**Dual-arm pedestal robot with hands**

**Who needs it and why**
- Assembly and laboratory plants want to automate benches laid out for a standing person, without rebuilding them.
- The robot stands on one pedestal and has a turning waist, two seven-axis arms (15 axes in all) and two three-finger hands.

**Performance**
- Payload: 10 kg an arm at the tool flange, on top of the hand's own weight.
- Reach: at least 650 mm from shoulder to wrist.
- Speed: arm joints at least 150°/s, waist at least 110°/s.
- Repeatability: within 0.2 mm.
- Each hand holds a 2 kg object between its finger tips.
- At a stop or power cut, every axis stays put and the grip stays on.

**Size and mass**
- Foot within 600 x 600 mm; body no taller than 1.5 m with the arms down.
- No arm joint thicker than 230 mm along its hinge, so the arms can work side by side.
- At most 250 kg with hands.

**Must fit**
- Customers' tools: 80 mm centring rim, four M6 on a 63 mm circle, 6 mm dowel on that circle midway between two screws, 17 mm hole for lines.
- Customers' floor plates: eight M16 anchors at ±140/±220 and ±220/±140 mm from the plate's middle, two 12 mm locating pins at ±200 mm across and 200 mm to the front.
- Our 200 V control cabinet, which stands apart.

**Use**
- Indoors, several shifts, with dust and oil mist.
- No cable or hose outside the arms. User signals and air reach each tool and the torso's back.
- An arm or a hand is exchanged on site without rewiring.

**Business**
- 200 robots a year; a premium product.
- We build industrial robots, with our own machine shop and fitters. There is no budget for hard dies, and drives and wiring must be tested on the bench before final assembly.

# The design

**What the load asks of each joint**

The worst case is an arm stretched level with 10 kg at the flange and the hand on. I set 360 mm from shoulder to elbow and 360 mm from elbow to wrist, so the reach is 720 mm. The flange lies 155 mm further out. The payload alone asks 10 x 9.81 x 0.875 = 86 N m at the shoulder. With links and hand I estimate 184 N m there, 93 at the elbow and 23 at the wrist.

Both arms stretched forward tilt the waist with about 470 N m. The robot relies on its anchors for this.

**Choices that set the layout**

| Question | Chosen | Alternative | Why it loses |
|---|---|---|---|
| Joint drive | hollow actuator with a frameless motor, 98 mm long at the shoulder | cased servomotor behind a reducer | motor and brake are typically 130 long, plus 44 of reducer: 76 more, so the joint grows from 202 to about 278 against 230, with no bore for the lines |
| Gear | strain wave | planetary, 3 arcmin of play | 0.0009 x 875 = 0.8 mm at the flange, against 0.2 |
| Bend joints | outer link carried on one side | fork with a second bearing | the second cheek adds width and closes the side where the harness is laid in |
| Column | one casting | welded cone | a thick foot, two panel lands and a machined deck to weld on and stress-relieve; a pattern pays at 200 a year |
| Finger swivel | one servo and spur gears for two fingers | a servo under each finger | it blocks the bore through which the finger's lead rises |

**One actuator, four sizes**

From the load side, each actuator has a reducer with a crossed roller bearing, a bearing wall, the motor, a brake and an encoder. All of them surround one hollow shaft.

Continuous torque is motor x (ratio + 1) x efficiency, capped by the gear. At the shoulder 2.8 x 121 x 0.65 = 220, capped at 216.

| Axis | Load, N m | Continuous | Gear peak | Brake at the joint |
|---|---|---|---|---|
| Waist | no weight | 415 | 647 | 805 |
| J1, J2 | 184 | 216 | 333 | 605 |
| J3, J4 | 93 | 108 | 157 | 302 |
| J5, J6 | 23 | 49 | 82 | 121 |
| J7 | tool near the axis | 26 | 56 | 61 |

The brake figures are spring torque x (ratio + 1). The ratios bring every motor close to its 3500 rpm at full joint speed: 121 x 170 / 6 = 3430 rpm at the shoulder, and 161 x 130 / 6 = 3490 at the waist.

Eight screws carry each output's torque by friction. At the shoulder, M5 screws at 6.5 kN, to spare the cast seats under their heads at J2, grip 8 x 6500 x 0.15 x 0.0495 = 386 N m, against a peak of 333. When a 605 N m brake closes on a moving arm, more may pass; that share and the preload's scatter have to be worked out before release. A dowel only clocks the load. It is pressed into the link or flange on the bench and slips into the reducer, so no press force passes the rollers.

**Links that open from the side**

In each bend, the yoke's barrel holds the motor and the next housing bolts to the output. At J1, J3 and J5 the yoke bolts to an output flange, and J7 carries the tool flange. Both kinds of link have an opening under a domed cover, through which the fitter reaches screws, plugs and clips. Four of the shoulder yoke's eight flange screws sit inside its neck. They lean 20° so that a straight driver reaches them through the opening.

**Column, foot and torso**

The shoulders are 1200 mm above the floor, to suit a standing bench. The column's front is upright and its back flares, so the waist axis is only 157.5 mm behind the foot's front edge and the robot stands close to the work. The foot is 500 mm square. The column is iron because mass is welcome low down; the torso and arms are aluminium because the joints must carry them.

**Lines through the bores**

Each arm has five lines: power, encoder, user signals and two hoses. All five run through the bores of J1 to J6; the user line and the hoses go on through J7. A guard tube keeps them off the turning shaft. Clips on both sides of each arm joint confine the twist, and beyond J7 the hand's adapter does so. The narrowest tube is 17 mm, which passes the 10 x 7 and 8 x 5 plugs.

There are three harnesses. The column's harness ends at the torso's rear panel and on a junction plate behind its window. Each arm's plugs in on that plate, so an arm leaves with its harness.

**Hands that keep their grip**

Each finger has two servos whose drums lie across it. With rubber pads (friction 0.8 assumed), 2 kg between upright tips needs 19.6 / (2 x 0.8) = 12.3 N a side. At 129 mm from the knuckle that is 1.6 N m. The servo gives 7.5 mN m x 500 x 0.57 = 2.1 N m, and its brake holds 4.

An adapter stays on the tool flange. The hand plugs onto it, and six screws from the side hold it.

**Materials and processes at 200 a year**

| Pieces | Material | Process and what it asks |
|---|---|---|
| Pedestal | cast iron | sand-cast on its side round one core; draft on the foot |
| Torso, yokes, arm housings, covers | aluminium A356 | sand-cast, seats milled, painted; rounded edges, cored rooms |
| Waist and output flanges | aluminium 7075-T6 | turned, drilled |
| Actuator frames, caps, guard tubes, seal covers | aluminium 6061-T6 | turned |
| Hollow shafts | 42CrMo4 | turned, nitrided, ground under the seals |
| Rotor yokes; tool flanges | steel C45 | turned; yokes broached, tool flanges nickel-plated |
| Panels, junction plate, harness brackets | mild steel S235 | laser-cut, and the edges broken before paint or plating, as they would cut a fitter's hands; brackets folded |
| Gaskets, waist grommet | NBR | laser-cut sheet |
| Palm, deck, adapter, finger links | aluminium 6061-T6 | milled or turned, anodised |
| Turrets, idler pins | 11SMnPb30 | turned |
| Swivel gears | brass C360 | hobbed |
| Encoder and hand boards | FR4 | etched and populated |

Reducers, motors, brakes, bearings, seals, connectors, finger servos and tactile pads are bought. Motors, brakes and servos are built to order.

**Bench first, then upward and outward**

1. Build and test the actuators.
2. On the bench, thread the column's harness through the waist actuator. Add flange, grommet, junction plate and torso.
3. Lower this onto the standing pedestal. With long tongs, drop its eight M6 screws in through the rear window, each down the flange's 12 mm access hole over it. Drive them through the two rearmost holes, turning the waist to each, and press a rubber plug into every hole.
4. Fit each J1 actuator with its arm's harness. Build outward, threading the lines before each joint closes, and end with the tool flange and the hand's adapter.
5. Draw the straps tight from the hand inward, plug in at the junction plate, and close the covers.
6. Plug on the tested hands, plug in and close the panels, and set the encoders by the zero marks.

**Check against the brief**

| Target | Verdict |
|---|---|
| 10 kg an arm plus hand | met by estimate with the load's centre at the flange: 184 of 216 N m at the shoulder, 93 of 108 at the elbow, which allows a centre up to 150 mm further out (15 / 98); to be tested; the roller bearings' tilt, 470 N m at the waist, has to be checked against their rated moment |
| Reach 650 mm | met, 720 |
| Speeds 150 and 110°/s | met, at least 170 and 130 |
| Repeatability 0.2 mm | to be tested; encoders sit on the motor side only, so gear wind-up isn't seen, and its share at the flange must be calculated first |
| 2 kg between the tips | met with upright pads if their friction is at least 0.65, to be tested; missed as continuous torque if the object rests on one stretched finger (19.6 x 0.129 = 2.5 N m against 2.1), so the knuckle's servo sets its 4 N m brake once the grip is closed; whether its 3 N m peak carries the object until then is to be tested |
| Holding without power | met at rest: brakes exceed the load on every arm joint, at the closest 302 to 93 N m, the waist bears no weight, and finger brakes hold 4 N m against 2.5; how far a moving arm runs on after a power cut is still to be calculated |
| Foot, height | met, 500 x 500 of 600 x 600 and 1335 of 1500 mm |
| Joint thickness 230 mm | met, 202 at the shoulder, the widest |
| 250 kg | met by estimate, 224 |
| Tool, floor and supply interfaces | met at the flange: 80 mm rim, four M6 on 63 mm, 6 mm dowel midway, 17 mm hole; met at the foot: eight 18 mm anchor holes and two 12 mm pin holes, placed as asked; the motors take 200 V, but the cabinet's plugs must be matched to the inlets |
| Lines inside, user signals and air | met at the flange and the torso's back; a fitted hand uses the arm's user line, and its adapter blanks the two hoses |
| Exchange without rewiring | hand: met, by its plug; arm: plugs throughout, but those at J1 must be reached through the rear window, to be tested |
| Dust and oil mist | gaskets close the covers and panels, to be tested; the lip seals run only on the hollow shafts, so each output bearing still needs a seal towards the outside, and the hands, which have no seals yet, need them too; in the torso, rubber plugs of 12.4 mm close the waist flange's eight 12 mm access holes, which would otherwise lead to the 1 mm waist seam; whether tongs seat the front ones well is to be tested |
| 200 a year without dies | no dies: met, by sand casting, cutting and machining; the shop's hours for 15 x 200 = 3000 actuators a year are still to be added up |
| Drives and wiring tested on the bench | met: actuators, hands and harnesses end in plugs or sockets, so each can be tested before it is built in |
| Several shifts | life of gears and bearings not shown; it needs a sum for a duty cycle, to be asked of the buyer |
| Cost | not costed |

**Weak spots**

- Joint ranges are set in the controller, with no hard stops. A fault there could swing an arm past its range or into someone. The waist, J1 and J2 need stops that catch a loaded arm at full speed, and at the waist both arms; they will cost J1 a little of its full turn. This need is missed: the energy that each stop has to take up, its buffer and its seats in the castings have still to be worked out. No stop keeps an arm off someone who stands within its range, so the manual also asks for a guard whose gate opens the cabinet's stop circuit. A finger can meet its neighbour before the end of its range.
- Twist lengths in the harness are short. The power line is also tight at the waist grommet and in the seal covers' mouths, so its life needs a test.

The model that follows doesn't have the stops yet, and I won't release it until it does.

design.py (build123d, millimetres) builds the pieces and their assembly, and ends with product, the parts list, where each made piece names the folder of its shop programs. Its other words: bodies: what moves as one, the first standing still; joins: how the copies of a body hold; joints: a tree, each at 0 in the pose drawn; couples: gears, screws, belts and cables; cables: drawn only; order: each copy with the way it comes from, and how far; show: about six seconds of the product at work; stands: false if it is held, hung or bolted down; mounted: what a wall, door or bench holds; yearly: how many are made in a year; spec: the ratings, loads, sizes and flows of such a product; drives: what moves each axis; tools: tool points with their payload. Part 1 of 4:

FILE: design.py
"""Dual-arm pedestal robot: a waist, two seven-axis arms for 10 kg each, and two three-finger hands."""

import functools
import math
from collections import defaultdict
from dataclasses import dataclass

from build123d import *


# ---------------------------------------------------------------- axes
WAIST_Z = 897
SHOULDER_Y, SHOULDER_Z = -100, 1200
SPANS = (265, 0, 360, 0, 360, 0, 155)  # along the arm, from each axis's foregoer
WAIST_RANGE, WAIST_SPEED = 170, 130
RANGES = (180, 110, 170, 135, 180, 110, 180)
SPEEDS = (170, 170, 170, 170, 200, 200, 400)
PAYLOAD_KG = 10
POSE = {"left": (-90, -68, -12, -34, -169, 13, -7), "right": (47, 23, 40, 74, -12, 39, -94)}

# ---------------------------------------------------------------- general
SEAM = 1  # air between two links
LEAD = 0.5  # lead-in chamfer
PILOT = 3  # depth of a centring recess
PILOT_PLAY, RIM_PLAY = 0.04, 0.12  # clearance on the diameter in a centring seat, and in a wide one that has a dowel
LARGEST_BORED = 100  # wider seats in castings are milled
PRESS, BEARING_FIT = 0.03, 0.015  # interference on the diameter; the bearings' journal is ground to m5
BOND, RACE_PLAY = 0.04, 0.03  # on the diameter: a glue gap, and the play of an outer ring; the front one is bonded, the rear one slides
DOWEL_L = 10
# The m6 dowel on a reducer's output is pressed into the link or flange that it drives, and slips into the reducer.
DOWEL_GRIP, DOWEL_SLIP = 0.01, 0.02  # undersize of the reamed hole, and oversize of the reducer's
BEND = 3.3  # a cable's bend radius, in diameters
EDGE = 2.5  # radius of cast edges; where cored rooms meet away from the harness, the corners are left sharp
SPOT = 1.5  # depth of a spot face in a cast wall
BLOCK_OVER = 8  # how far a casting's body runs past a face that is milled
PRINT = 24  # how far a cored room runs past its opening
GASKET, GASKET_SET = 1, 0.85  # NBR of 50 Shore A, free and squeezed


@dataclass(frozen=True)
class Thread:
    pitch: float
    clear: float
    bore: float  # counterbore
    head: float
    key: float


# ISO 261 coarse threads with ISO 273 holes and ISO 4762 heads; screws are of class 12.9 and go in with thread locker
M = {2: Thread(0.4, 2.4, 4.4, 3.8, 1.5), 2.5: Thread(0.45, 2.9, 5, 4.5, 2), 3: Thread(0.5, 3.4, 6, 5.5, 2.5),
     4: Thread(0.7, 4.5, 8, 7, 3), 5: Thread(0.8, 5.5, 10, 8.5, 4), 6: Thread(1, 6.6, 11, 10, 5),
     8: Thread(1.25, 9, 15, 13, 6), 12: Thread(1.75, 13.5, 20, 18, 10)}

# lengths of screws, by their thread
MOUNT_SCREW_L, TIE_SCREW_L = {3: 30, 4: 35, 5: 40, 6: 50}, {3: 20, 4: 25, 5: 30, 6: 40}
CAP_SCREW_L = {2.5: 18, 3: 20}
RING_SCREW_L, COVER_SCREW_L = {4: 16, 5: 16, 6: 20}, {3: 10, 4: 12}

# ---------------------------------------------------------------- hollow actuators
# z runs toward the load; z = 0 is the frame's face under the reducer's brim.
HUB_FRONT, HUB_BACK, BEARING_W, BALL_D, SEAL_W = 9, -10, 7, 3.5, 4
WALL_BACK, STACK_FRONT, END_TURNS = -6, -11, 4
BRIM, SPIGOT = 3, 1.5
CORD, GROOVE_W, GROOVE_DEEP = 1.5, 2.2, 1.15  # O-ring and its groove
PLUG_FLANGE, PLUG_SEAT, PLUG_SCREW, PLUG_ANGLES = 4, 4, 3, (0, 90, 180, 270)
BRAKE_FLANGE, CAP_H, CAP_WALL, CAP_THREAD = 4, 9, 2, 7
# A wave washer pushes the rear bearing's outer ring off the frame's shoulder, and so sets the preload of both bearings.
WASHER_ROOM, WASHER_FREE, WASHER_W, WASHER_WAVES, PRELOAD_N = 1, 1.5, 2, 6, 50
# A cone leads the bearings and the seal's lip onto the shaft, and the rotor yoke stops on it. Only the front inner ring is pressed on;
# it passes freely over the seal's track, and over the seat of the rear one, which is bonded.
SHAFT_CONE, RING_SLIP, TRACK_RELIEF = 20, 0.02, 0.1  # its angle; undersize of that seat, and of the track
# Both seals' tracks are hard, to DIN 3760: the shaft is nitrided before it is ground, with its tail and threaded flange covered.
TRACK_HRC, TRACK_SKIN = 55, 0.4  # hardness and depth
LINING_PLAY = 0.1  # the brake's lining floats along a square hub
# The seal cover shuts the gear's grease in: it is bonded to the output, and its seal runs on the shaft's front end.
SEAL_FLANGE, SEAL_BOSS, SEAL_MOUTH = 2, 5.5, 2
SEAL_SINK = 0.2  # its flange lies this far under the output's face, so the load seats on the output alone
GUARD_COLLAR, GUARD_GAP, GUARD_NEST = 3, 0.5, 1  # the collar's mouth is rounded over its height; the far end nests in the seal cover
BOLT_ANGLES = (30, 60, 120, 150, 210, 240, 300, 330)
TIE_ANGLES, CAP_ANGLES, DOWEL_ANGLE = (0, 90, 180, 270), (60, 180, 300), 135
# Both sockets stand on the brake's back and are wired in the open; the rear cap drops over them, and no lead hangs on its inside.
SOCKET_Y, SOCKET_L, SOCKET_MOUTH, SOCKET_WALL, SOCKET_CORNER, WINDOW_PLAY = 16, 14, 2, 1.2, 1.6, 0.4
SOCKET_FOOT, SOCKET_LUG, LUG_T, SOCKET_PEG = (5, 6), (3, 9.5), 1.5, 2
LEAD_SLOT, STATOR_LEAD, BRAKE_LEAD, ENCODER_LEAD = (10, 4), (-90, -62), (-125, -95, -65), (70, 100)  # in the brake; angles along each lead
PLUG_L, PLUG_IN, PLUG_CATCH, PLUG_LINE, BARB = 15, 7, 2, 6.5, 0.5
SHAFT_KEY, SHAFT_KEY_L, KEY_IN_SHAFT, KEY_IN_HUB = 2, 10, 1.2, 1  # DIN 6885 A, through rotor yoke and brake hub
WAIST_TURN, SHOULDER_TURN = 90, 180  # how these actuators lie in their seats
BOARD_T, BOARD_POST, BOARD_SCREW, BOARD_HOLE, BOARD_HOLES = 1, 1, 2, 2.2, ((3.5, -18), (3.5, 18))
ENCODER_OUTLINE, ENCODER_PLUG = ((0, -22), (6.5, -22), (13, -11), (15, -6), (15, 6), (13, 11), (6.5, 22), (0, 22)), (11, 0)
DISC_HUB, DISC_RIM, DISC_H = 4, 10.5, 4.5  # the first two from the shaft's skin
MAGNET_W, MAGNET_T = 3, 1  # two-pole ring on the code disc's back, by which the turns are counted


@dataclass(frozen=True)
class Connector:
    """Both plugs pass the narrowest guard tube, so each joint is threaded over an arm's finished harness."""
    name: str
    side: int
    w: float
    h: float
    lead: float  # its branch of the harness
    finish: str
    kind: str

    @property
    def lug(self):
        """Its socket's screw, seen on the rear cap."""
        return SOCKET_LUG[0], self.side * SOCKET_LUG[1]


MOTOR_PLUG = Connector("Motor", -1, 10, 7, 3.8, "black rubber", "6 poles in two rows, pitch 3, 600 V 10 A")
SIGNAL_PLUG = Connector("Encoder", 1, 8, 5, 3, "green rubber", "6 poles in two rows, pitch 2, 125 V 3 A")
CONNECTORS = (MOTOR_PLUG, SIGNAL_PLUG)


@dataclass(frozen=True)
class Tag:
    """A ring terminal to DIN 46234, with its screw and its lead."""
    name: str
    d: float
    hole: float
    t: float
    length: float
    lead: float

    @property
    def lift(self):
        """Of the lead's middle over the seat."""
        return self.t + self.lead / 2 + 0.1


CAP_TAG, MAIN_TAG = Tag("Earth terminal", 6, 3.2, 0.8, 11, 1.6), Tag("Main earth terminal", 11, 6.5, 1, 16, 4)


@dataclass(frozen=True)
class Actuator:
    size: int
    d: float  # reducer and frame flange
    circle: float  # screws of the outer ring
    screw: float
    ring: float  # height of the outer ring
    face: float  # height of the output face
    out_d: float
    out_circle: float
    spline: float
    wave_w: float
    flange: float
    body: float
    shaft: float
    bore: float
    free: float  # bore of the guard tube
    bearing: float
    washer_t: float  # the wave washer's strip
    seal: float
    stator: float
    stack: float
    gap_d: float
    rotor_bore: float
    brake: float
    cap_screw: float
    socket_x: float  # in the two large sizes the plugs pass the actuator's seat
    motor_nm: float
    brake_nm: float
    grams: tuple  # of reducer, motor and brake

    @property
    def reach(self):
        """From the seat on one link to the output face on the next."""
        return self.flange + self.face

    @property
    def stack_back(self):
        return STACK_FRONT - self.stack

    @property
    def brake_front(self):
        return self.stack_back - END_TURNS - 1

    @property
    def brake_back(self):
        return self.brake_front - self.brake

    @property
    def frame_back(self):
        return self.brake_back + BRAKE_FLANGE

    @property
    def back(self):
        return self.brake_back - CAP_H

    @property
    def wave_front(self):
        return self.face - SEAL_FLANGE - 1

    @property
    def seal_floor(self):
        """Of the front seal's seat."""
        return self.face - SEAL_FLANGE + SEAL_W

    @property
    def boss_d(self):
        return self.seal + 4

    @property
    def wave_back(self):
        return self.wave_front - self.wave_w

    @property
    def spigot_d(self):
        return self.circle - self.screw - 11

    @property
    def groove_d(self):
        return self.spigot_d + 4 + CORD

    @property
    def plug_circle(self):
        return self.shaft + 8

    @property
    def cap_circle(self):
        return (self.body + self.stator) / 2

    @property
    def rim_r(self):
        """The middle of the rear cap's rim."""
        return (self.cap_circle - 0.5) / 2

    @property
    def pilot_d(self):
        return self.body - RIM_PLAY

    @property
    def hub_seat(self):
        """The shaft's diameter under the wave plug and the front seal."""
        return self.shaft - BOND

    @property
    def tail(self):
        """Bore of the hubs behind the bearings."""
        return self.bore + 4

    @property
    def dowel_hole(self):
        """In the link or flange on its output."""
        return self.screw - DOWEL_GRIP

    @property
    def mount_thread(self):
        return MOUNT_SCREW_L[self.screw] - self.ring - self.flange + 2

    @property
    def lead_r(self):
        """Where the leads run behind the brake."""
        return self.stator / 2 - 5

    def cone_z(self, r):
        """Where the shaft's cone has that radius."""
        return HUB_BACK + (r - (self.shaft - RING_SLIP) / 2) / math.tan(math.radians(SHAFT_CONE))

    @property
    def board_r(self):
        return self.tail / 2 + DISC_HUB + 0.5


A20 = Actuator(size=20, d=90, circle=84, screw=3, ring=14.5, face=24, out_d=70, out_circle=61.4, spline=52, wave_w=7,
               flange=6, body=77, shaft=25, bore=20, free=17, bearing=37, washer_t=0.25, seal=32, stator=66, stack=12, gap_d=48,
               rotor_bore=38, brake=11, cap_screw=2.5, socket_x=23, motor_nm=0.75, brake_nm=1.2, grams=(720, 260, 230))
A25 = Actuator(size=25, d=110, circle=102, screw=4, ring=19, face=28, out_d=85, out_circle=76, spline=64, wave_w=9,
               flange=7, body=93, shaft=30, bore=25, free=22, bearing=42, washer_t=0.3, seal=37, stator=80, stack=15, gap_d=58,
               rotor_bore=46, brake=13, cap_screw=3, socket_x=31, motor_nm=1.4, brake_nm=2.5, grams=(1250, 445, 400))
A32 = Actuator(size=32, d=142, circle=132, screw=5, ring=23, face=36, out_d=110, out_circle=99, spline=83, wave_w=12,
               flange=8, body=114, shaft=40, bore=34, free=30, bearing=52, washer_t=0.35, seal=47, stator=100, stack=18, gap_d=74,
               rotor_bore=62, brake=16, cap_screw=3, socket_x=32, motor_nm=2.8, brake_nm=5, grams=(2700, 830, 800))
A40 = Actuator(size=40, d=170, circle=158, screw=6, ring=30, face=44, out_d=135, out_circle=120, spline=104, wave_w=14,
               flange=11, body=130, shaft=50, bore=44, free=40, bearing=65, washer_t=0.45, seal=58, stator=115, stack=25, gap_d=86,
               rotor_bore=72, brake=18, cap_screw=3, socket_x=38, motor_nm=4.3, brake_nm=5, grams=(4800, 1300, 1150))
ACTUATORS = (A20, A25, A32, A40)
AIR_GAP = 0.4


@dataclass(frozen=True)
class Reducer:
    ratio: int
    efficiency: float
    average: float  # largest average torque, N m
    peak: float  # repeated peak at start and stop, N m

    def rated(self, a):
        """What a joint gives all day: its motor's torque through the gear, or the gear's own limit if that is less."""
        return int(min(a.motor_nm * (self.ratio + 1) * self.efficiency, self.average))


WAIST_GEAR, SHOULDER_GEAR, ELBOW_GEAR = Reducer(160, 0.6, 451, 647), Reducer(120, 0.65, 216, 333), Reducer(120, 0.65, 108, 157)
WRIST_GEAR, FLANGE_GEAR = Reducer(100, 0.65, 49, 82), Reducer(50, 0.7, 34, 56)
GEARING = (SHOULDER_GEAR, SHOULDER_GEAR, ELBOW_GEAR, ELBOW_GEAR, WRIST_GEAR, WRIST_GEAR, FLANGE_GEAR)


# ---------------------------------------------------------------- links
# Each link has its bend axis along z, its cover on +z and its roll axis along +x.
@dataclass(frozen=True, kw_only=True)
class Link:
    name: str
    bend: Actuator
    roll: Actuator
    r: float  # barrel
    tail: float  # where the cover ends
    half: float  # half the width of the tail
    neck: float  # radius between barrel and tail
    corner: float
    joint: float  # z of the face toward the other barrel
    under: float  # how far the tail's underside rises from it
    rim: float  # z of the cover's seat
    wall: float
    screw: float
    screws: tuple  # the cover's, on one side
    crown: tuple  # the cover's middle line: x, height
    tube: float  # radius round the roll axis
    end: float  # x of the face at the roll joint
    screw_boss: float = 1.3  # a cover screw's boss has this radius more than the screw's diameter
    slope: float = 0  # how far the tail runs out along the tube
    ramp: tuple = ()  # x, height and fall in degrees of a flat on the cover's tail
    edges: tuple = ()  # x, z and radius of the cored edges that the harness bends round


@dataclass(frozen=True, kw_only=True)
class Yoke(Link):
    """Turned by a roll actuator; its barrel holds the bend actuator."""
    face: float  # x of the ring's face with the screws
    bevel: tuple  # of that face's edge: along, across
    heads: float  # x of the seats of those screws
    plate: float  # x of the face that lies on the output flange
    flange_t: float
    flange_d: float
    circle: float
    bolt: float
    outer: tuple  # angles of the screws that show, from the underside
    inner: tuple  # z, y where the screws inside the neck enter the flange
    free: float  # radius that is milled free for the other barrel
    way: float  # cable hole in the ring's plate
    boss: tuple  # rows: x, half width, z0, z1
    well: tuple  # the room in it: radius, x

    @property
    def bed(self):
        """z of the floor round the bend actuator."""
        return self.joint + max(SEAT_RING, self.under + self.wall + 3)


@dataclass(frozen=True, kw_only=True)
class Housing(Link):
    """Turned by a bend actuator; its tube holds the roll actuator."""
    plate_t: float
    nose: float
    nose_r: float
    duct: tuple  # x where the harness turns down, and where it meets the roll axis
    blend: float = 0  # between tail and tube
    wedge: float = 0  # x where the two facets that free the elbow would meet
    band: tuple = (0, 0)  # at the tube's end: width, change of radius

    @property
    def plate(self):
        """z of the face that lies on the reducer's output."""
        return self.joint - SEAM + self.bend.reach


SHOULDER_YOKE = Yoke(
    name="Shoulder yoke", bend=A32, roll=A32, r=82, tail=108, half=58, neck=50, corner=14, joint=-10, under=5, rim=74,
    wall=7, screw=4, screws=((-66, 32), (-12, 73), (47, 57), (98, 38)),
    crown=((0, 29), (55, 25), (108, 15)),
    tube=88, end=156, face=96, bevel=(9, 20), heads=113, plate=122, flange_t=12, flange_d=146, circle=130, bolt=6,
    outer=(10, 30), inner=((38, 9), (30, 26)), free=92, way=62,
    boss=((112, 85, -60, 85), (97, 76, -26, 81), (82, 66, -12, 76), (67, 53, -4, 68)),
    well=((42, 102), (46, 111.5)), edges=((102, 5, 12),))
UPPER_ARM = Housing(
    name="Upper arm", bend=A32, roll=A25, r=89, tail=132, half=61, neck=75, corner=14, joint=11, under=3, rim=69,
    wall=7, screw=4, screws=((-73, 35), (-16, 79), (53, 62), (122, 39)),
    crown=((0, 28), (38, 26), (60, 20), (74, 16), (100, 17), (132, 15)),
    tube=64, end=166, plate_t=9, nose=91, nose_r=22, duct=(106, 106), slope=34, band=(5, -2), edges=((89, 64.5, 6), (98, 25, 10)))
ELBOW_YOKE = Yoke(
    name="Elbow yoke", bend=A25, roll=A25, r=60, tail=142, half=44, neck=110, corner=10, joint=-8, under=18, rim=51,
    wall=6, screw=4, screws=((-41, 31.8), (7, 51.5), (65, 36), (132, 31)),
    crown=((0, 30), (35, 28), (70, 23), (105, 21), (142, 20)),
    tube=66, end=193, face=139, bevel=(8, 8), heads=142, plate=150, flange_t=9, flange_d=113, circle=102, bolt=5,
    outer=(11, 33, 55), inner=((27, 12),), free=66, way=48,
    boss=((148, 63, -48, 63), (136, 54, -45, 57), (124, 46, -44, 50), (112, 38, -44, 46), (100, 27, -42, 44), (89, 13, -33, 38),
          (85.5, 3, -20, 26)),
    well=((22, 106), (37, 126), (37, 140.5)))
FOREARM = Housing(
    name="Forearm", bend=A25, roll=A20, r=63, tail=150, half=47, neck=110, corner=16, joint=9, under=3, rim=56,
    wall=6, screw=4, screws=((-44, 33), (10, 53.5), (75, 39), (139, 33)),
    crown=((0, 26), (60, 24), (150, 12)),
    tube=54, end=190, plate_t=8, nose=86, nose_r=16, duct=(116, 124), slope=20, blend=8, wedge=68, band=(8, 2))
WRIST_YOKE = Yoke(
    name="Wrist yoke", bend=A20, roll=A20, r=50, tail=124, half=32, neck=45, corner=10, joint=-11, under=14, rim=44,
    wall=5, screw=3, screws=((-26, 34.6), (60, 25), (114, 20)),
    crown=((0, 23), (30, 21.5), (62, 18), (124, 16)),
    tube=57, end=169, face=121, bevel=(6, 6), heads=123.5, plate=131, flange_t=9, flange_d=97, circle=88, bolt=4,
    outer=(10, 30, 50), inner=((23, 10),), free=55, way=40,
    boss=((128, 54, -41, 54), (114, 44, -38, 48), (100, 37, -36, 42), (86, 30, -27, 38), (72, 26, -14, 36), (58, 24, -7, 34)),
    well=((24, 98), (31, 112), (31, 122)))
WRIST = Housing(
    name="Wrist", bend=A20, roll=A20, r=52, tail=77, half=48, neck=60, corner=10, joint=12, under=3, rim=52,
    wall=5, screw=3, screws=((-4, 45), (67, 39)), screw_boss=1.5,
    crown=((0, 20), (40, 20), (77, 18)), ramp=(42, 20, 19),
    tube=51, end=114.5, plate_t=7, nose=54, nose_r=12, duct=(61, 66.5), slope=22, blend=3, band=(9, 2), edges=((52, 49.5, 5), (59.5, 22, 9)))
LINKS = (SHOULDER_YOKE, UPPER_ARM, ELBOW_YOKE, FOREARM, WRIST_YOKE, WRIST)
SEAT_RING = 13  # length of an actuator's seat
INNER_LEAN = 20  # the screws in a yoke's neck point out through the cover's opening, for a straight driver
RING_DOWEL_ANGLE, DUCT_W = 90, 56
COVER_WALL, COVER_INSET, COVER_SEAT = 4, 1, 4
NOTCH_W, NOTCH_L = {3: 8, 4: 10}, 18  # a cover's screws sit in notches that are open to its rim
COVER_LEAN = 0.06  # draft at the rim
COVER_FULL, COVER_END, COVER_ARCHES = 2.7, 26, 24  # how square an arch is, and the length over which the tail rounds off
CLIP_H, CLIP_FOOT, CLIP_SCREW, CLIP_DEEP, CLIP_SPOT = 10, 1.2, 3, 6, 25  # harness clips
CLIP_LOOP, CLIP_LOCK, CLIP_W, CLIP_POST, CLIP_OFFSET, CLIP_EYE, CAP_CLIP_H = (21, 11), (3.5, 4), 5, 10, 6.5, 5.4, 19
WRAP_L, WRAP_SQUEEZE, WRAP_GRIP = 7, 0.5, 0.2  # the tape under a clip: width, oversize, and undersize round the lines
BRACKET_T, BRACKET_W, BRACKET_BEND, BRACKET_FOOT, BRACKET_RISE, BRACKET_END = 2, 16, 2, 17, 18, 5  # from the fold to the screws
BRACKET_SCREWS, BRACKET_THREAD, BRACKET_PAD = ((0, -4), (0, 4)), 7, (35, 20)
EDGE_W, EDGE_SINK = 36, 0.96  # width of a rounded edge, and how far in its centre lies, in radii
NIPPLE, NIPPLE_SPOT = 6, 13  # grease plugs; they open beside the output bearing, with no duct into the gear, which is sealed and greased for life
MARK_L, MARK_W, MARK_DEEP = 9, 3, 1  # zero marks, a pair across each joint
RING_MARK_L, TUBE_MARK_L = 14, 26
LAND_H, LAND_RIM, LAND_TAPER, LAND_UP = 1.5, 7, 25, 0.55  # the raised land round a mark; on a yoke's barrel, how far up toward the cover

# ---------------------------------------------------------------- harness
# Each line is a bundle of fine-stranded ETFE cores in a braided sleeve against chafing, in which each core twists by itself.
# The power line has an earth, and for each actuator three phases and a pair for its brake: 36 cores in the column, 6 to J7.
# The screened signal line has 5 V, 0 V and the battery's core, and a twisted pair for each encoder: 17 cores in the column, 5 to J7.
POWER_D = (8.4, 7.8, 7.2, 6.6, 5.8, 5, MOTOR_PLUG.lead, 0)  # by the number of actuators that it has passed
SIGNAL_D, LINE_D = (4.8, 4.5, 4.3, 4, 3.7, 3.4, SIGNAL_PLUG.lead, 0), 4  # likewise; the user line and the hoses
LANES = {"power": (0, 0), "signal": (-1, -1), "user": (1, -1), "blue hose": (-1, 1), "red hose": (1, 1)}  # side, row
LINE_FINISH = {"power": "black rubber", "signal": "green rubber", "user": "grey rubber",
               "blue hose": "blue polyurethane hose", "red hose": "red polyurethane hose"}
LAST_LANES = {"blue hose": -1, "user": 0, "red hose": 1}  # in J7 they lie side by side
LANE_ROW, LANE_GAP, LANE_BEND = 2.2, 0.2, 15
NECK_RISE, NECK_ANGLE = 10, 60  # the harness climbs in a yoke so far behind the flange, and so steeply
NECK_SLOPE = 1 / math.tan(math.radians(NECK_ANGLE))
TORSO_BREAKOUT, BRANCH_START, BRANCH_END, BRANCH_LEAN = 100, 9, 20, 12
# There are three harnesses, each made up and tested on the bench. The column's is plugged into the backs of the panels' fittings,
# and ends in sockets on the junction plate, just inside the outlet window. Each arm's is plugged in there; its plugs pass J1's bore.
JUNCTION_PLATE, JUNCTION_Y, JUNCTION_H, JUNCTION_POSTS, POST_SCREW = (140, 60, 14), 8, 90, ((-62, 0), (62, 0)), 6
JUNCTION_AT = {"power": (16, 20), "signal": (40, 20), "user": (58, 20), "blue hose": (26, -10), "red hose": (44, -10)}  # the right arm's are mirrored
JUNCTION_PLUGS = {"power": (19, 19, "36 poles in six rows, pitch 3, 600 V 8 A"), "signal": (7, 13, "18 poles in three rows, pitch 2, 125 V 3 A"),
                  "user": (5, 11, "10 poles in two rows, pitch 2, 125 V 3 A")}
JUNCTION_BACK, JUNCTION_MOUTH, LINE_PLUG_L, UNION_THREAD = 10, 12, 22, 10  # under and over the plate's underside
TORSO_LOOPS = {"power": (1125, 1056), "signal": (1100, 1042), "user": (1114, 1068), "blue hose": (1095, 1048), "red hose": (1140, 1078)}  # z: arch, sag
OUTLET_LOOP = (95, 1005)  # y and z of the slack behind the outlet panel
BASE_LOOP = 90  # each line sags so far behind the base panel, which is plugged while it is held before its window

TOOL_D, TOOL_T, TOOL_BORE, TOOL_CIRCLE, TOOL_SCREW, TOOL_DOWEL = 80, 10.5, 17, 63, 6, 6
TOOL_DOWEL_ANGLES = (45, 225)

# ---------------------------------------------------------------- pedestal and torso
FOOT, FOOT_Y, FOOT_CORNER, FOOT_T, PAD_STEP, PAD_FROM = 500, 92.5, 122, 30, 6, 236
CAMBER = ((25, 0.35), (60, 1.1), (120, 2.5), (260, 5.7))  # x, and how far foot and drum fall there for draft
FOOT_HOLE, FOOT_HOLE_Y = 300, 50
EARTH_SCREW, EARTH_Y, EARTH_Z, EARTH_SPOT = 6, 210, 26, (63, 188)  # the foot's earth screw, and diameter and y of its bare seat
ANCHOR_D, ANCHOR_NEAR, ANCHOR_FAR = 18, 140, 220
LOCATOR_D, LOCATOR_DEEP, LOCATOR_AT = 12, 12, 200
COLUMN_R, COLUMN_WALL, COLUMN_BLEND = 120, 15, 24
COLUMN = ((10, 214), (158, 186), (306, 161), (454, 141), (602, 127), (750, 121), (905, 120))  # z, radius; the front is upright
DECK_T = 20  # under the waist actuator
DRUM_R, DRUM_HALF, DRUM_WALL, DRUM_MOUTH, DRUM_BLEND = 120, 128, 9, 109, 28
NECK = ((890, 120, -120, 120), (952, 120, -121, 121), (1014, 120, -135, 118), (1076, 122, -168, 97),
        (1138, 122, -186, 59), (1200, 112, -176, 8))  # z, half width, front, back
CREST = ((1250, 150, -190, -10), (1281, 128, -178, -22), (1312, 100, -157, -43), (1343, 68, -130, -70))
CREST_Z, LAMP_D, LAMP_DEEP, LAMP_CIRCLE, LAMP_SCREW = 1335, 44, 30, 70, 4
EYE_X, EYE_SCREW, EYE_DEEP = 60, 12, 25  # for eye bolts DIN 580 M12, whose shank is 20.5
PORT_D, PORT_X, PORT_DEEP = 25, 36, 16
BLIND = 5  # metal behind the lamp's hole and the chest's ports
# Torso, flange and waist actuator are screwed together on the bench, and lowered onto the standing pedestal. A straight driver goes down
# through the outlet window and one of the flange's two rearmost access holes; with the brake fed, turning the waist brings it over each screw.
WAIST_FLANGE_D, WAIST_FLANGE_T, WAIST_CIRCLE, WAIST_WAY, ACCESS_D = 204, 12, 186, 96, 12
ACCESS_PLUG = (13.4, 2, 8)  # diameter and height of its head, which clears the torso's floor, and its depth in the hole
TORSO_FLOOR, TORSO_WAY = 13, 172
GROMMET_T, GROMMET_FIT, GROMMET_GRIP = 5, 1, 0.4  # in the waist flange: thickness, oversize, and undersize of its holes
GROMMET_CIRCLE, GROMMET_WAY, GROMMET_SLIT = 31, 20, 0.5  # it opens at a slit, and its lines slip in from a way in the middle
# angles of the lines on that circle; the right arm's are mirrored
ARM_LINES = {"power": 31, "signal": -2, "user": -28, "blue hose": -78, "red hose": -53}
OUTLET_LINES = {"user": 90, "red hose": 64, "blue hose": 116}
PANEL_T, PANEL_SCREW, PANEL_THREAD, PANEL_LAND = 3, 5, 10, 16
PANEL_ROOM = 4  # milled free above and below a panel
PANEL_FACE = GASKET_SET + PANEL_T


@dataclass(frozen=True)
class Panel:
    y: float
    z: float
    lean: float  # from upright
    w: float
    h: float
    corner: float
    screws: tuple
    low_corner: float = 0  # if the lower corners are rounder

    @property
    def plane(self):
        return Plane((0, self.y, self.z), x_dir=(-1, 0, 0), z_dir=Vector(0, 1, 0).rotate(Axis.X, self.lean))


BASE_PANEL = Panel(202, 240, 20, 170, 320, 10, (*((x, y) for x in (-77, 77) for y in (-152, -76, 0, 76, 152)), (0, -152), (0, 152)))
BATTERY_PANEL = Panel(106, 745, 0, 110, 86, 10, tuple((x, y) for x in (-47, 47) for y in (-35, 35)))
OUTLET_PANEL = Panel(78, 1102, 31, 154, 116, 22, ((-64, 45), (64, 45), (-58, -39), (58, -39)), 44)
POWER_INLET, POWER_SCREWS, POWER_AT = (52, 32), tuple((x, y) for x in (-30, 30) for y in (-18, 18)), ((-28, 60), (-28, -2))
SIGNAL_INLET, SIGNAL_SCREWS, SIGNAL_AT = (44, 18), ((-27, 0), (27, 0)), ((-36, -56), (36, -56), (-36, -98), (36, -98))
USER_FLANGE, USER_SCREWS = 27, tuple((x, y) for x in (-10, 10) for y in (-10, 10))
INLET_SCREW, INLET_KEY, FINE_PITCH = 3, 3, 1
EARTH_AT = (52, 126)  # the base panel's earth screw
BATTERY_H, BATTERY_LEAD, INLET_DEEP, PORT_SHANK = 18, 2, 14, 12
# the harness's plugs in the fittings' backs: width, height, and depth of the mouth
BACK_PLUGS = {"Power inlet": (44, 24, INLET_DEEP), "Signal inlet": (36, 10, INLET_DEEP), "User socket": (8, 7, PORT_SHANK)}
PLUG_KINDS = {piece: piece for piece in BACK_PLUGS} | {"User inlet": "User socket"}
USER_THREAD, USER_AT, USER_OUT = 14, ((-52, 114), (-22, 114), (8, 114)), ((0, 5),)
AIR_THREAD, AIR_AT, AIR_OUT = 20, tuple((x, y) for y in (64, 28, -8) for x in (26, 55)), ((-31, 5), (31, 5))

# ---------------------------------------------------------------- hands
# z runs along the tool from the flange's face; the thumb stands on -x.
FINGER_PITCH, KNUCKLE_Z, PHALANX, TIP = 66, 98, 86.5, 68.5
FINGER_ANGLES = (60, 300, 180)  # the two that swivel, and the thumb
FINGER_R = FINGER_PITCH / math.sqrt(3)
FINGER_RANGE, SWIVEL_RANGE, FINGER_SPEED = 90, 90, 210
GRIP = {"left": (90, ((-11.5, 28.7), (-20.5, 40.9), (-56, 79.8))), "right": (0, ((4, 16), (4, 15), (-41, 17)))}  # swivel; knuckle and tip of each finger
LOBE_R, PALM_D, PALM_FLOOR, PALM_H, PALM_FLARE = 25, 87, 18, 58, (12, 36)
# The adapter stays on the tool flange; the finished hand plugs onto it, and is screwed from the side.
ADAPTER_D, ADAPTER_T, ADAPTER_LIP, ADAPTER_SEAM = 78, 12, 4, 1.5
ADAPTER_WEB, ADAPTER_POCKET, ADAPTER_DOWEL = 4, 26, 4
COLLAR_ANGLES, COLLAR_Z, COLLAR_SCREW_L = range(15, 360, 60), 7, 10
SUNK_HEAD = {2: 3.8, 3: 6.72}  # ISO 7046 and ISO 10642
PALM_ROOM, GEAR_ROOM, GEAR_ROOM_DEEP = 75, 34, 18
PALM_WAY = (15, 6)  # slots for the hand's plug and socket
HAND_NOSE, HAND_MATE = (11, 3.8, 5), 9  # their mating part, and z of the socket's mouth
HAND_BOOT = (6, 6)  # diameter and length of the boot in which the socket holds its line's sleeve
HAND_SCREW, HAND_SINK = 3, 3.5
DECK_H, DECK_EDGE, DECK_SCREWS, DECK_DOWEL, DECK_DOWEL_R = 8, 2, (38.8, 16.5), 3, 40.8
BUSH_D, BUSH_BORE, BUSH_FLANGE, BUSH_LIP = 18, 16, 24, 1
TURRET_D, TURRET_H, TURRET_SCREW_X = 46, 7, 9.5
TURRET_BORE, KNUCKLE_WAY = 10, 9  # with the slot of this length in the knuckle, a straight way for a finger's plug of 8 x 5
TURRET_DOWELS = ((9, -12), (-9, 12))
DOWEL_SLOT = 3.5  # length of the slot that takes the second dowel of a pair
THUMB_CIRCLE = 27  # screws under the thumb's turret
CIRCLIP_T, CIRCLIP_GROOVE, CIRCLIP_SLOT, STEM_END = 1, 13.4, 1.1, 2.3  # DIN 471 14 x 1
GEAR_MODULE, GEAR_TEETH, GEAR_W, GEAR_BORE, GEAR_GAP, BACKLASH = 1, 22, 6, 14, 0.2, 0.08
KEY_D, KEYWAY_R, KEY_ANGLE = 2, 8.1, 90 / GEAR_TEETH  # round key, a quarter of a pitch off the finger's plane
IDLER_PEG, IDLER_DEEP, IDLER_HEAD, RUN = 6, 5, 17, 0.05
SWIVEL_D, SWIVEL_L, SWIVEL_FOOT, SWIVEL_SCREW_X = 30, 31, (27, 1.5), 9
# A finger's servo is its joint: a drum with the gear, and a tail in the phalanx with the motor and the holding brake.
SERVO_D, SERVO_NECK = 30, 15.5  # the drum, and the face that the phalanx stops on
SERVO_MOTOR, SERVO_BRAKE, SERVO_PEG, SERVO_SCREW_Z = (20, 17), (12, 10), (2, 8.5, 10), 3  # diameter and length; diameter, x, y
SERVO_PLUG, SERVO_PLUG_IN, SERVO_SOCKET_X = (6.5, 2.5, 7), 4, -7.6
SERVO_SHAFT, HORN_D, HORN_W, HORN_SCREW, HORN_CIRCLE = 16, 20, 29, 2, 12
# The foot of the driving horn stops and clocks it on the fork's floor, a pin centres it, and it is screwed to one cheek; the other only bears the pin.
FORK_W, FORK_R, FORK_FLOOR = 36, 14, 16
FORK_PLAY, FORK_LEAD, FOOT_PLAY, FORK_PIN, PIN_PLAY = 0.2, 0.5, 0.04, (4, 35), 0.02
FORK_SLOT = HORN_W + FORK_PLAY
PHALANX_W, PAD_X, TIP_W, TIP_T, TIP_SHOULDER = 26, 11.5, 26, 6, 21
PHALANX_L = PHALANX - 2 * SERVO_NECK
LEAD_ROOM, LEAD_ROOM_DEEP, PAD_WAY, PAD_WAY_Y = (14, 26, 3.5), 5, (8, 4), 7.5
BACK_X, BACK_T = -13, 2  # the phalanx's cover
BACK_SCREW, BACK_SCREW_L, BACK_THREAD, BACK_SCREWS = 2, 6, 4.5, ((-19, -10.3), (19, 10.3))
TIP_GROOVE = (25, -9.3, 20, 2)  # across a tip's back: z, x of its floor, length, width
PAD_L, PAD_W, PAD_H, PAD_START = 51, 24, 3, 17
LEAD_Y, LEAD_HOLE = 14.2, 4  # where a finger's lead runs in a groove of the knuckle's cheek
HOSE, HOSE_Y, STOPPER_D = 4, 6.3, 4.5  # a hose is drawn through its stopper's seat, and cut to length outside


@dataclass(frozen=True)
class Servo:
    """A hand's actuator. Its strain wave gear is of size 8, 100 to 1, good for 2.4 N m and 4.8 at peak."""
    motor_mnm: float
    brake_mnm: float
    ratio: int
    efficiency: float
    peak: float

    @property
    def rated(self):
        return round(self.motor_mnm * self.ratio * self.efficiency / 1000, 1)

    @property
    def holds(self):
        return self.brake_mnm * self.ratio / 1000


FINGER_SERVO, SWIVEL_SERVO = Servo(7.5, 8, 500, 0.57, 3), Servo(22, 30, 100, 0.65, 2)
HAND_BOARD = ((10, 34), (6, 34), (-5, 27), (-13, 17), (-17, 6))  # half of its outline
HAND_BOARD_X, HAND_BOARD_HOLES, HAND_POST = -19, ((5, -30), (5, 30), (-12.5, 9.5)), 6
HAND_PLUGS = {"arm": (-12, 0), "thumb": (6.5, 20.1), "index": (6.5, 6.7), "middle": (6.5, -6.7), "swivel": (6.5, -20.1)}  # on that board
# z and corners of each finger's loop in the palm: it is plugged in while the deck is held 50 higher
SERVICE_LOOPS = {"index": (43, ((-33, 11), (-12, 32))), "middle": (43, ((-33, -11), (-12, -32))), "thumb": (47, ((8, 24), (10, 8), (-20, 8)))}
FINGER_LEAD, PAD_LEAD = 1.5, 0.9  # twisted cores
HAND_BOARD_TOP = PALM_FLOOR + HAND_POST + BOARD_T
KNUCKLE_H = KNUCKLE_Z - PALM_H - DECK_H - BUSH_LIP - TURRET_H

# ---------------------------------------------------------------- the glass in the left hand
GLASS_AT = (197.5, -1093.3, 1212.2)
GLASS_FOOT = ((0, 0), (30, 0), (30, 2), (12, 8, 12), (6, 20, 20), (6, 50, 12))
BOWL, BOWL_WALL, WINE_Z = ((12, 62), (28, 76), (38, 101), (40, 128), (35, 160)), 1.5, 136

LOW, HIGH = (Align.CENTER, Align.CENTER, Align.MIN), (Align.CENTER, Align.CENTER, Align.MAX)


# ================================================================ features
def polar(d, angles):
    """Places on a circle of that diameter."""
    return [(d / 2 * math.cos(math.radians(a)), d / 2 * math.sin(math.radians(a))) for a in angles]


def both_sides(spots):
    return [(x, side * y) for x, y in spots for side in (-1, 1)]


def top(z):
    return Plane.XY.offset(z)


def underside(z):
    """A face that looks down; its y runs against the piece's."""
    return Plane((0, 0, z), x_dir=(1, 0, 0), z_dir=(0, 0, -1))


def across(x, way=1):
    """A face square to the roll axis; its x points to the link's cover."""
    return Plane((x, 0, 0), x_dir=(0, 0, 1), z_dir=(way, 0, 0))


def turned(profile, axis=Axis.Z, mode=Mode.ADD):
    """Revolves corners (radius, place along the axis); a third number rounds that corner."""
    corners = [(p[0], p[1]) if axis == Axis.Z else (p[1], p[0]) for p in profile]
    with BuildSketch(Plane.XZ) as section:
        with BuildLine():
            Polyline(*corners, close=True)
        make_face()
        for corner, p in zip(corners, profile):
            if len(p) > 2:
                fillet(section.vertices().sort_by_distance((*corner, 0))[0], p[2])
    revolve(section.sketch, axis, mode=mode)


def ring(inner, outer, z0, z1, mode=Mode.ADD):
    turned([(inner / 2, z0), (outer / 2, z0), (outer / 2, z1), (inner / 2, z1)], mode=mode)


def drilled(face, spots, d, deep, above=0):
    """Holes that go into a face; they also clear what stands above it."""
    with Locations(face.offset(above)), Locations(*spots):
        Cylinder(d / 2, deep + above, align=HIGH, mode=Mode.SUBTRACT)


def seat(face, d, deep, at=(0, 0), lead=LEAD):
    """A bore that centres, with its lead-in."""
    drilled(face, [at], d, deep)
    with Locations(face), Locations(at):
        Cone(d / 2 - lead, d / 2 + lead, 2 * lead, align=HIGH, mode=Mode.SUBTRACT)


def thread_depth(d):
    return 2.5 * d + 1


def tapped(face, spots, d, deep=None):
    """Blind threads, and the core hole under each."""
    deep = deep or thread_depth(d)
    drilled(face, spots, d, deep)
    drilled(face, spots, d - M[d].pitch, deep + 2 * M[d].pitch)


def sunk(face, spots, d, through):
    """For countersunk screws whose heads end level with the face."""
    drilled(face, spots, M[d].clear, through)
    with Locations(face.offset(1)), Locations(*spots):
        Cone(0, SUNK_HEAD[d] / 2 + 1, SUNK_HEAD[d] / 2 + 1, align=HIGH, mode=Mode.SUBTRACT)


def zero_mark(floor, length):
    """A slot along its floor's x."""
    with BuildSketch(floor) as slot:
        SlotOverall(length, MARK_W)
    extrude(slot.sketch, 3 * MARK_DEEP, mode=Mode.SUBTRACT)


def land(floor, length):
    """Carries a zero mark."""
    with BuildSketch(floor.offset(MARK_DEEP - 2 * LAND_H)) as foot:
        RectangleRounded(length + 2 * LAND_RIM, MARK_W + 2 * LAND_RIM, LAND_RIM - 1)
    extrude(foot.sketch, 2 * LAND_H, taper=LAND_TAPER)


def actuator_holes(face, a, turn=0):
    """For the screws and the dowel of an actuator's frame."""
    tapped(face, polar(a.circle, BOLT_ANGLES), a.screw, a.mount_thread)
    drilled(face, polar(a.circle, [DOWEL_ANGLE + turn]), a.screw, DOWEL_L / 2 + 1)


def oval(plane, half, v0, v1):
    """A section that reaches from v0 to v1 on the plane's y."""
    points = [plane.from_local_coords((half * u, (v0 + v1) / 2 + (v1 - v0) / 2 * v)) for u, v in polar(2, range(90, 450, 20))]
    return Face(Wire(Edge.make_spline(points, periodic=True, parameters=list(range(len(points) + 1)))))


def along_x(rows):
    return [oval(Plane.YZ.offset(x), *row) for x, *row in rows]


def along_z(rows, wall=0):
    return [oval(top(z), half - wall, y0 + wall, y1 - wall) for z, half, y0, y1 in rows]


# ================================================================ links
def plan(link, inset=0, longer=0):
    """The keyhole outline of a barrel and its tail."""
    r, half, end = link.r - inset, link.half - inset, link.tail - inset + longer
    with BuildSketch() as outline:
        with BuildLine():
            Polyline((end - 2, -half), (0, -half), (0, half), (end - 2, half))
            ThreePointArc((end - 2, half), (end, 0), (end - 2, -half))
        make_face()
        Circle(r)
        fillet(outline.vertices().group_by(Axis.X)[-1], max(link.corner - inset, 3))
        fillet([v for v in outline.vertices() if abs(math.hypot(v.X, v.Y) - r) < 0.01 and v.X > 0], link.neck + inset)
    return outline.sketch


@functools.cache
def barrel(link):
    """Barrel and tail as one block, whose underside rises away from the joint."""
    low, high, far = link.joint, link.rim + BLOCK_OVER, link.tail + 80
    levels = [top(z) * plan(link, longer=link.slope * (link.rim - z) / (link.rim - low)) for z in (low - 12, high)]
    with BuildPart() as block:
        loft(levels, ruled=True) if link.slope else extrude(levels[0], high - low + 12)
        rise = [(link.r - 1, low - 2, 3), (link.r + 1.2 * link.under + 3, low + link.under, 6), (far, low + link.under + 6)]
        turned([(0, low - 10), (link.r - 10, low - 10), *rise, (far, high + 1), (0, high + 1)], mode=Mode.INTERSECT)
        flanks = [f for f in block.faces() if f.bounding_box().min.Z < link.rim < f.bounding_box().max.Z]
        fillet([e for f in flanks for e in f.edges() if e.bounding_box().max.Z < low + link.under + 8], EDGE)
        if isinstance(link, Yoke):
            for side in (-1, 1):
                floor = Plane((0, side * (link.r + LAND_H - MARK_DEEP), LAND_UP * link.rim), (0, 0, 1), (0, side, 0))
                land(floor, RING_MARK_L)
                zero_mark(floor, RING_MARK_L)
        else:
            with BuildSketch(Plane.XZ.offset(link.r), Plane.XZ.offset(-link.r)), Locations((0, low + 3 + MARK_L / 2)):
                SlotOverall(MARK_L, MARK_W, rotation=90)
            extrude(amount=MARK_DEEP, both=True, mode=Mode.SUBTRACT)
    return block.part


def pocket(link, floor):
    """The room under a cover, less the bosses of its screws."""
    with BuildPart() as room:
        extrude(top(floor) * plan(link, link.wall), link.rim + PRINT - floor)
        fillet(room.edges().group_by(Axis.Z)[0], EDGE)
        drilled(top(floor), both_sides(link.screws), 2 * (link.screw + link.screw_boss), 0, above=link.rim + PRINT)
    return room.part


@functools.cache
def yoke_neck(link):
    """The ring, and the neck that flows from it into the barrel's tail."""
    along, over = link.bevel
    with BuildPart() as neck:
        turned([(0, link.face - 5), (link.tube - over, link.face, 6), (link.tube, link.face + along, 6),
                (link.tube, link.end + BLOCK_OVER), (0, link.end + BLOCK_OVER)], Axis.X)
        loft(along_x(link.boss))
    return neck.part


def round_edges(link):
    """Adds to a room what rounds the edges that the harness passes."""
    for x, z, r in link.edges:
        with BuildSketch(Plane.XZ) as corner, Locations((x - EDGE_SINK * r, z - EDGE_SINK * r)):
            Rectangle(1.5 * r, 1.5 * r, align=Align.MIN)
            Circle(r, mode=Mode.SUBTRACT)
        extrude(corner.sketch, EDGE_W / 2, both=True)


@functools.cache
def yoke_room(link):
    mouth, floor, way = link.flange_d / 2 + 3, link.plate + PILOT, link.way / 2 - 2
    bed, (throat, back), start = link.bed, link.well[-1], link.tail - link.wall - 12
    with BuildPart() as room:
        with Locations((start, 0, bed)):
            Box(back - 1 - start, 2 * min(throat + 1, link.half - link.wall), throat - 2 - bed, align=(Align.MIN, Align.CENTER, Align.MIN))
        add(pocket(link, bed))
        turned([(0, link.joint - PRINT), (link.bend.body / 2 - 2, link.joint - PRINT), (link.bend.body / 2 - 2, link.rim), (0, link.rim)])
        turned([(0, link.well[0][1]), *link.well, (way, link.well[-1][1]), (way, floor), (mouth, floor, 2),
                (mouth, link.end + PRINT), (0, link.end + PRINT)], Axis.X)
        round_edges(link)
    return room.part


# the face of a harness bracket's tongue, at the clip's screw; its x runs up the climb
BRACKET_FACE = Plane(Pos(BRACKET_FOOT, 0, BRACKET_T + BRACKET_BEND) * Rot(0, NECK_ANGLE, 180) * Pos(BRACKET_RISE, 0, BRACKET_T + BRACKET_BEND))
BRACKET_GRIP = BRACKET_FACE.from_local_coords((-CLIP_OFFSET, 0, CLIP_H))


def bracket_seat(link):
    """Lies so that the clip's middle is on the harness's climb."""
    z = link.bed - SPOT
    return Plane((round(link.plate - NECK_RISE - NECK_SLOPE * (z + BRACKET_GRIP.Z) - BRACKET_GRIP.X, 1), 0, z))


def ring_screws(link):
    """Those of a yoke's screws on its output flange that show."""
    return both_sides(polar(link.circle, [180 - a for a in link.outer]))

def neck_screws(link, x):
    """The others: for each pair, the face square to them where they pass x, and their spots on it."""
    way = Vector(-1, 0, 0).rotate(Axis.Y, INNER_LEAN)
    return [(Plane(Vector(link.plate, 0, z) + way * (x - link.plate) / way.X, (0, 1, 0), way), [(-y, 0), (y, 0)]) for z, y in link.inner]


def flange_place(link):
    """Where a yoke's output flange lies in it."""
    return across(link.plate + link.flange_t, -1).location


def roll_marks(link):
    """Floor and length of the zero marks on both sides of a yoke's ring or a housing's tube."""
    if link is SHOULDER_YOKE:
        x, length = SPANS[0] - DRUM_HALF - RING_MARK_L / 2, RING_MARK_L
    elif isinstance(link, Yoke):
        x, length = link.end - 9 - RING_MARK_L / 2, RING_MARK_L
    else:
        x, length = link.end - link.band[0] - LAND_RIM - TUBE_MARK_L / 2, TUBE_MARK_L
    y = link.tube - MARK_DEEP + (LAND_H if isinstance(link, Housing) else 0)
    return [(Plane((x, side * y, 0), (1, 0, 0), (0, side, 0)), length) for side in (-1, 1)]


def nipple_faces(link):
    """Where the grease plugs sit: on a yoke's ring, unless that lies in the torso, and on a housing's barrel."""
    x, y, z = (link.plate + PILOT + 4, link.tube - 1, 0) if isinstance(link, Yoke) else (0, link.r - 1, link.plate - PILOT - 6)
    return [Plane((x, side * y, z), z_dir=(0, side, 0)) for side in (-1, 1) if link is not SHOULDER_YOKE]


def plugs_and_marks(link):
    for floor, length in roll_marks(link):
        zero_mark(floor, length)
    for face in nipple_faces(link):
        drilled(face, [(0, 0)], NIPPLE_SPOT, 0, above=3)
        drilled(face, [(0, 0)], NIPPLE, 9)


def cover_seat(link):
    split(bisect_by=across(link.end), keep=Keep.BOTTOM)
    with Locations((link.tail + 1, 0, link.rim)):
        Box(400, 400, 50, align=(Align.MAX, Align.CENTER, Align.MIN), mode=Mode.SUBTRACT)
    tapped(top(link.rim), both_sides(link.screws), link.screw)


def make_yoke(link):
    a, outer = link.bend, ring_screws(link)
    with BuildPart() as yoke:
        add(yoke_neck(link))
        add(barrel(link))
        add(yoke_room(link), mode=Mode.SUBTRACT)
        cover_seat(link)
        drilled(underside(link.joint), [(0, 0)], 2 * link.free, 0, above=20)
        seat(underside(link.joint), a.body, link.under + link.wall + 4)
        actuator_holes(underside(link.joint), a)
        seat(across(link.plate + PILOT), link.flange_d, PILOT)
        drilled(across(link.plate), [(0, 0)], link.way, link.plate - link.heads + SPOT)
        drilled(across(link.plate, -1), polar(link.circle, [RING_DOWEL_ANGLE]), link.roll.screw, 0, above=DOWEL_L / 2 + 1)
        drilled(across(link.plate), outer, M[link.bolt].clear, link.plate - link.heads)
        drilled(across(link.heads), outer, M[link.bolt].bore, 40)
        for face, spots in neck_screws(link, link.heads):
            drilled(face, spots, M[link.bolt].clear, link.plate - link.heads + 2)
            drilled(face, spots, M[link.bolt].bore, 0, above=40)
        with BuildSketch(bracket_seat(link)), Locations(((BRACKET_PAD[0] - BRACKET_PAD[1]) / 2, 0)):
            SlotOverall(*BRACKET_PAD)
        extrude(amount=2 * SPOT, mode=Mode.SUBTRACT)
        tapped(bracket_seat(link), BRACKET_SCREWS, CLIP_SCREW, BRACKET_THREAD)
        plugs_and_marks(link)
    return yoke.part


def tube(link, inset, end):
    """The body round a housing's roll axis, or with an inset the room in it."""
    r, nose, (band, step) = link.tube - inset, link.nose + inset, link.band
    lip = [(r, end)] if inset else [(r, link.end - band - 2), (r + step, link.end - band), (r + step, end)]
    with BuildPart() as body:
        turned([(0, nose), (r, nose + 2, link.nose_r - inset), *lip, (0, end)], Axis.X)
        if link.wedge:
            apex = link.wedge + inset * math.sqrt(2)
            with BuildSketch() as facets:
                Polygon((apex, 0), (apex + 200, -200), (apex + 200, 200), align=None)
            extrude(facets.sketch, 100, both=True, mode=Mode.INTERSECT)
            fillet([e for f in body.faces().filter_by(GeomType.PLANE) if abs(f.center().Y) > 1 for e in f.edges()], 10 - inset)
    return body.part


@functools.cache
def housing_skin(link):
    with BuildPart() as skin:
        add(barrel(link))
        add(tube(link, 0, link.end + BLOCK_OVER))
        if link.blend:
            fillet(skin.edges(Select.NEW), link.blend)
        for floor, length in roll_marks(link):
            land(floor, length)
    return skin.part


@functools.cache
def housing_room(link):
    skirt, roof, way = link.r - link.wall, link.plate - PILOT, link.bend.spline / 2 - 4
    cap = link.end + link.roll.flange + link.roll.back
    with BuildPart() as room:
        add(pocket(link, link.plate + link.plate_t + SPOT))
        turned([(0, link.joint - PRINT), (skirt, link.joint - PRINT), (skirt, roof, 2), (way, roof), (way, link.rim + 5), (0, link.rim + 5)])
        add(tube(link, link.wall, link.end - SEAT_RING - 4))
        turned([(0, cap), (link.roll.body / 2 - 2, cap), (link.roll.body / 2 - 2, link.end + PRINT), (0, link.end + PRINT)], Axis.X)
        with BuildSketch(top(link.joint + link.under + link.wall + 4)):  # the harness's duct
            with Locations(((link.r + link.tail - link.wall - 2) / 2, 0)):
                RectangleRounded(link.tail - link.wall - 2 - link.r, DUCT_W, 5)
        extrude(amount=link.rim)
        round_edges(link)
    return room.part


def output_holes(face, a, through):
    """For the screws and the dowel of a reducer's output, seen from the load."""
    drilled(face, polar(a.out_circle, BOLT_ANGLES), M[a.screw].clear, through)
    drilled(face, polar(a.out_circle, BOLT_ANGLES), M[a.screw].bore, 0, above=7)
    drilled(face, polar(a.out_circle, [DOWEL_ANGLE]), a.dowel_hole, through, above=7)


def clip_face(link):
    return Plane((link.bend.out_d / 2 + 4, 0, link.plate + link.plate_t))


def make_housing(link):
    with BuildPart() as housing:
        add(housing_skin(link))
        add(housing_room(link), mode=Mode.SUBTRACT)
        cover_seat(link)
        drilled(underside(link.joint), [(0, 0)], 2 * link.r + 2, 0, above=12)
        seat(underside(link.plate - PILOT), link.bend.out_d + RIM_PLAY, PILOT)
        output_holes(top(link.plate + link.plate_t), link.bend, link.plate_t)
        drilled(clip_face(link), [(0, 0)], CLIP_SPOT, 0, above=4)
        tapped(clip_face(link), [(0, 0)], CLIP_SCREW, CLIP_DEEP)
        seat(across(link.end), link.roll.body, SEAT_RING + 5)
        actuator_holes(across(link.end), link.roll)
        plugs_and_marks(link)
    return housing.part


def dome(link, wall, below):
    """Arches across the link's plan, as high as its crown line; with a wall, the room under them."""
    rim, start, end = plan(link, COVER_INSET + wall).face(), COVER_INSET + wall - link.r, link.tail - COVER_INSET - wall
    side = Wire([e for e in rim.split(Plane.XZ, Keep.BOTTOM).edges() if e.center().Y > 1 and e.center().X < end - 2])
    heights = Edge.make_spline([(x, z - wall) for x, z in link.crown], [(1, 0), (1, -0.1)])
    arches, power = [], 2 / COVER_FULL
    for spot in sorted(side.positions([(i + 0.35) / (COVER_ARCHES - 0.3) for i in range(COVER_ARCHES)]), key=lambda p: p.X):
        high = heights.intersect(Axis((max(spot.X, 0.1), 0, 0), (0, 1, 0))).vertex().Y
        out = spot.X / start if spot.X < 0 else max(1 - (end - spot.X) / (COVER_END - wall), 0)
        high *= (1 - out ** COVER_FULL) ** (1 / COVER_FULL)
        half = [(spot.Y * math.cos(t) ** power, high * math.sin(t) ** power) for t in map(math.radians, (14, 34, 56, 77))]
        half = [(spot.Y + COVER_LEAN * below, -below), *half]
        points = [Vector(spot.X * (1 - COVER_LEAN * z / end), y, z) for y, z in (*half, (0, high), *((-y, z) for y, z in reversed(half)))]
        arch = Edge.make_spline(points, parameters=list(range(len(points))))
        arches.append(Face(Wire([arch, Edge.make_line(points[-1], points[0])])))
    return arches


def ramp(link, wall):
    if link.ramp:
        x, z, fall = link.ramp
        split(bisect_by=Plane(Pos(x, 0, z) * Rot(0, fall, 0)).offset(-wall), keep=Keep.BOTTOM)


def notch_mouths(link):
    """For each of a cover's screws, the end of its notch outside the rim."""
    rim = plan(link, COVER_INSET).wire()
    return both_sides([tuple(spot + (rim.closest_points(spot)[0] - spot).normalized() * NOTCH_L)[:2] for spot in map(Vector, link.screws)])


@functools.cache
def cover_skin(link):
    arches = dome(link, 0, 3)
    with BuildPart() as skin:
        loft(arches)
        ramp(link, 0)
    return skin.part


@functools.cache
def cover_room(link):
    arches = dome(link, COVER_WALL, 4)
    with BuildPart() as room:
        loft(arches)
        ramp(link, COVER_WALL)
        with Locations(top(-6)), Locations(*both_sides(link.screws)):
            Cone(NOTCH_W[link.screw] / 2 + 2, NOTCH_W[link.screw] / 2 + 4, 40, align=LOW, mode=Mode.SUBTRACT)
    return room.part


def make_cover(link):
    with BuildPart() as cover:
        add(cover_skin(link))
        add(cover_room(link), mode=Mode.SUBTRACT)
        split(bisect_by=Plane.XY)
        with BuildSketch(top(COVER_SEAT)):
            for spot, mouth in zip(both_sides(link.screws), notch_mouths(link)):
                SlotCenterPoint((Vector(spot) + mouth) / 2, spot, NOTCH_W[link.screw])
        extrude(amount=30, mode=Mode.SUBTRACT)
        drilled(top(COVER_SEAT), both_sides(link.screws), M[link.screw].clear, COVER_SEAT)
    return cover.part


def make_gasket(link):
    with BuildPart() as gasket:
        with BuildSketch():
            add(plan(link, COVER_INSET))
            add(plan(link, link.wall), mode=Mode.SUBTRACT)
            with Locations(*both_sides(link.screws)):
                Circle(link.screw + link.screw_boss)
                Circle(M[link.screw].clear / 2, mode=Mode.SUBTRACT)
        extrude(amount=GASKET)
    return gasket.part


# ================================================================ pedestal and torso
SHOULDER_SEAT = SPANS[0] - SHOULDER_YOKE.plate - SHOULDER_YOKE.flange_t - A32.reach
DRUM = Pos(0, SHOULDER_Y, SHOULDER_Z)
CREST_FACE, CHEST_FACE = Plane((0, SHOULDER_Y, CREST_Z)), Plane(DRUM * Plane.XZ.offset(DRUM_R).location)
ANCHORS = [(sx * x, FOOT_Y + sy * y) for x, y in ((ANCHOR_NEAR, ANCHOR_FAR), (ANCHOR_FAR, ANCHOR_NEAR)) for sx in (-1, 1) for sy in (-1, 1)]
TORSO_Z = WAIST_Z + A40.reach + WAIST_FLANGE_T
JUNCTION = Pos(0, 0, TORSO_Z + JUNCTION_H)
WAIST_SCREWS, WAIST_DOWEL = polar(WAIST_CIRCLE, BOLT_ANGLES), polar(WAIST_CIRCLE, [RING_DOWEL_ANGLE])
# zero marks at the back of the waist's seam and at the top of the drum's mouths
PEDESTAL_MARK = Plane((0, COLUMN_R + 2, WAIST_Z - 3 * MARK_DEEP), (0, 1, 0), (0, 0, 1))
SKIRT_MARK = Plane((0, COLUMN_R + 2, WAIST_Z + SEAM + 3 * MARK_DEEP), (0, 1, 0), (0, 0, -1))
DRUM_MARKS = [Plane((way * (DRUM_HALF - MARK_DEEP), SHOULDER_Y, SHOULDER_Z + DRUM_MOUTH + 2), (0, 0, 1), (way, 0, 0)) for way in (-1, 1)]
LOCATORS = [(side * LOCATOR_AT, FOOT_Y - LOCATOR_AT) for side in (-1, 1)]


def panel_pad(panel, stock, deep, mode=Mode.ADD):
    """The boss that a panel lies on; its ends are ridged for draft."""
    w, h = panel.w / 2 + 2, panel.h / 2 + 1.5
    with BuildSketch(panel.plane.offset(stock)) as pad:
        Polygon((-w, -h), (0, -h - 2), (w, -h), (w, h), (0, h + 2), (-w, h), align=None)
        fillet([v for v in pad.vertices() if abs(v.X) > 1 and v.Y > 0], panel.corner + 2)
        fillet([v for v in pad.vertices() if abs(v.X) > 1 and v.Y < 0], max(panel.corner, panel.low_corner) + 2)
    extrude(pad.sketch, -deep - stock, mode=mode)


def panel_outline(panel, inset=0):
    """With an inset, its window's."""
    corner = panel.corner + (2 if inset else 0)
    with BuildSketch() as outline:
        Rectangle(panel.w - 2 * inset, panel.h - 2 * inset)
        fillet(outline.vertices().group_by(Axis.Y)[-1], corner)
        fillet(outline.vertices().group_by(Axis.Y)[0], max(corner, panel.low_corner - inset))
    return outline.sketch


def panel_window(panel, deep):
    with BuildSketch(panel.plane.offset(PRINT + 10)) as window:
        add(panel_outline(panel, PANEL_LAND))
    extrude(window.sketch, -deep - PRINT - 10)
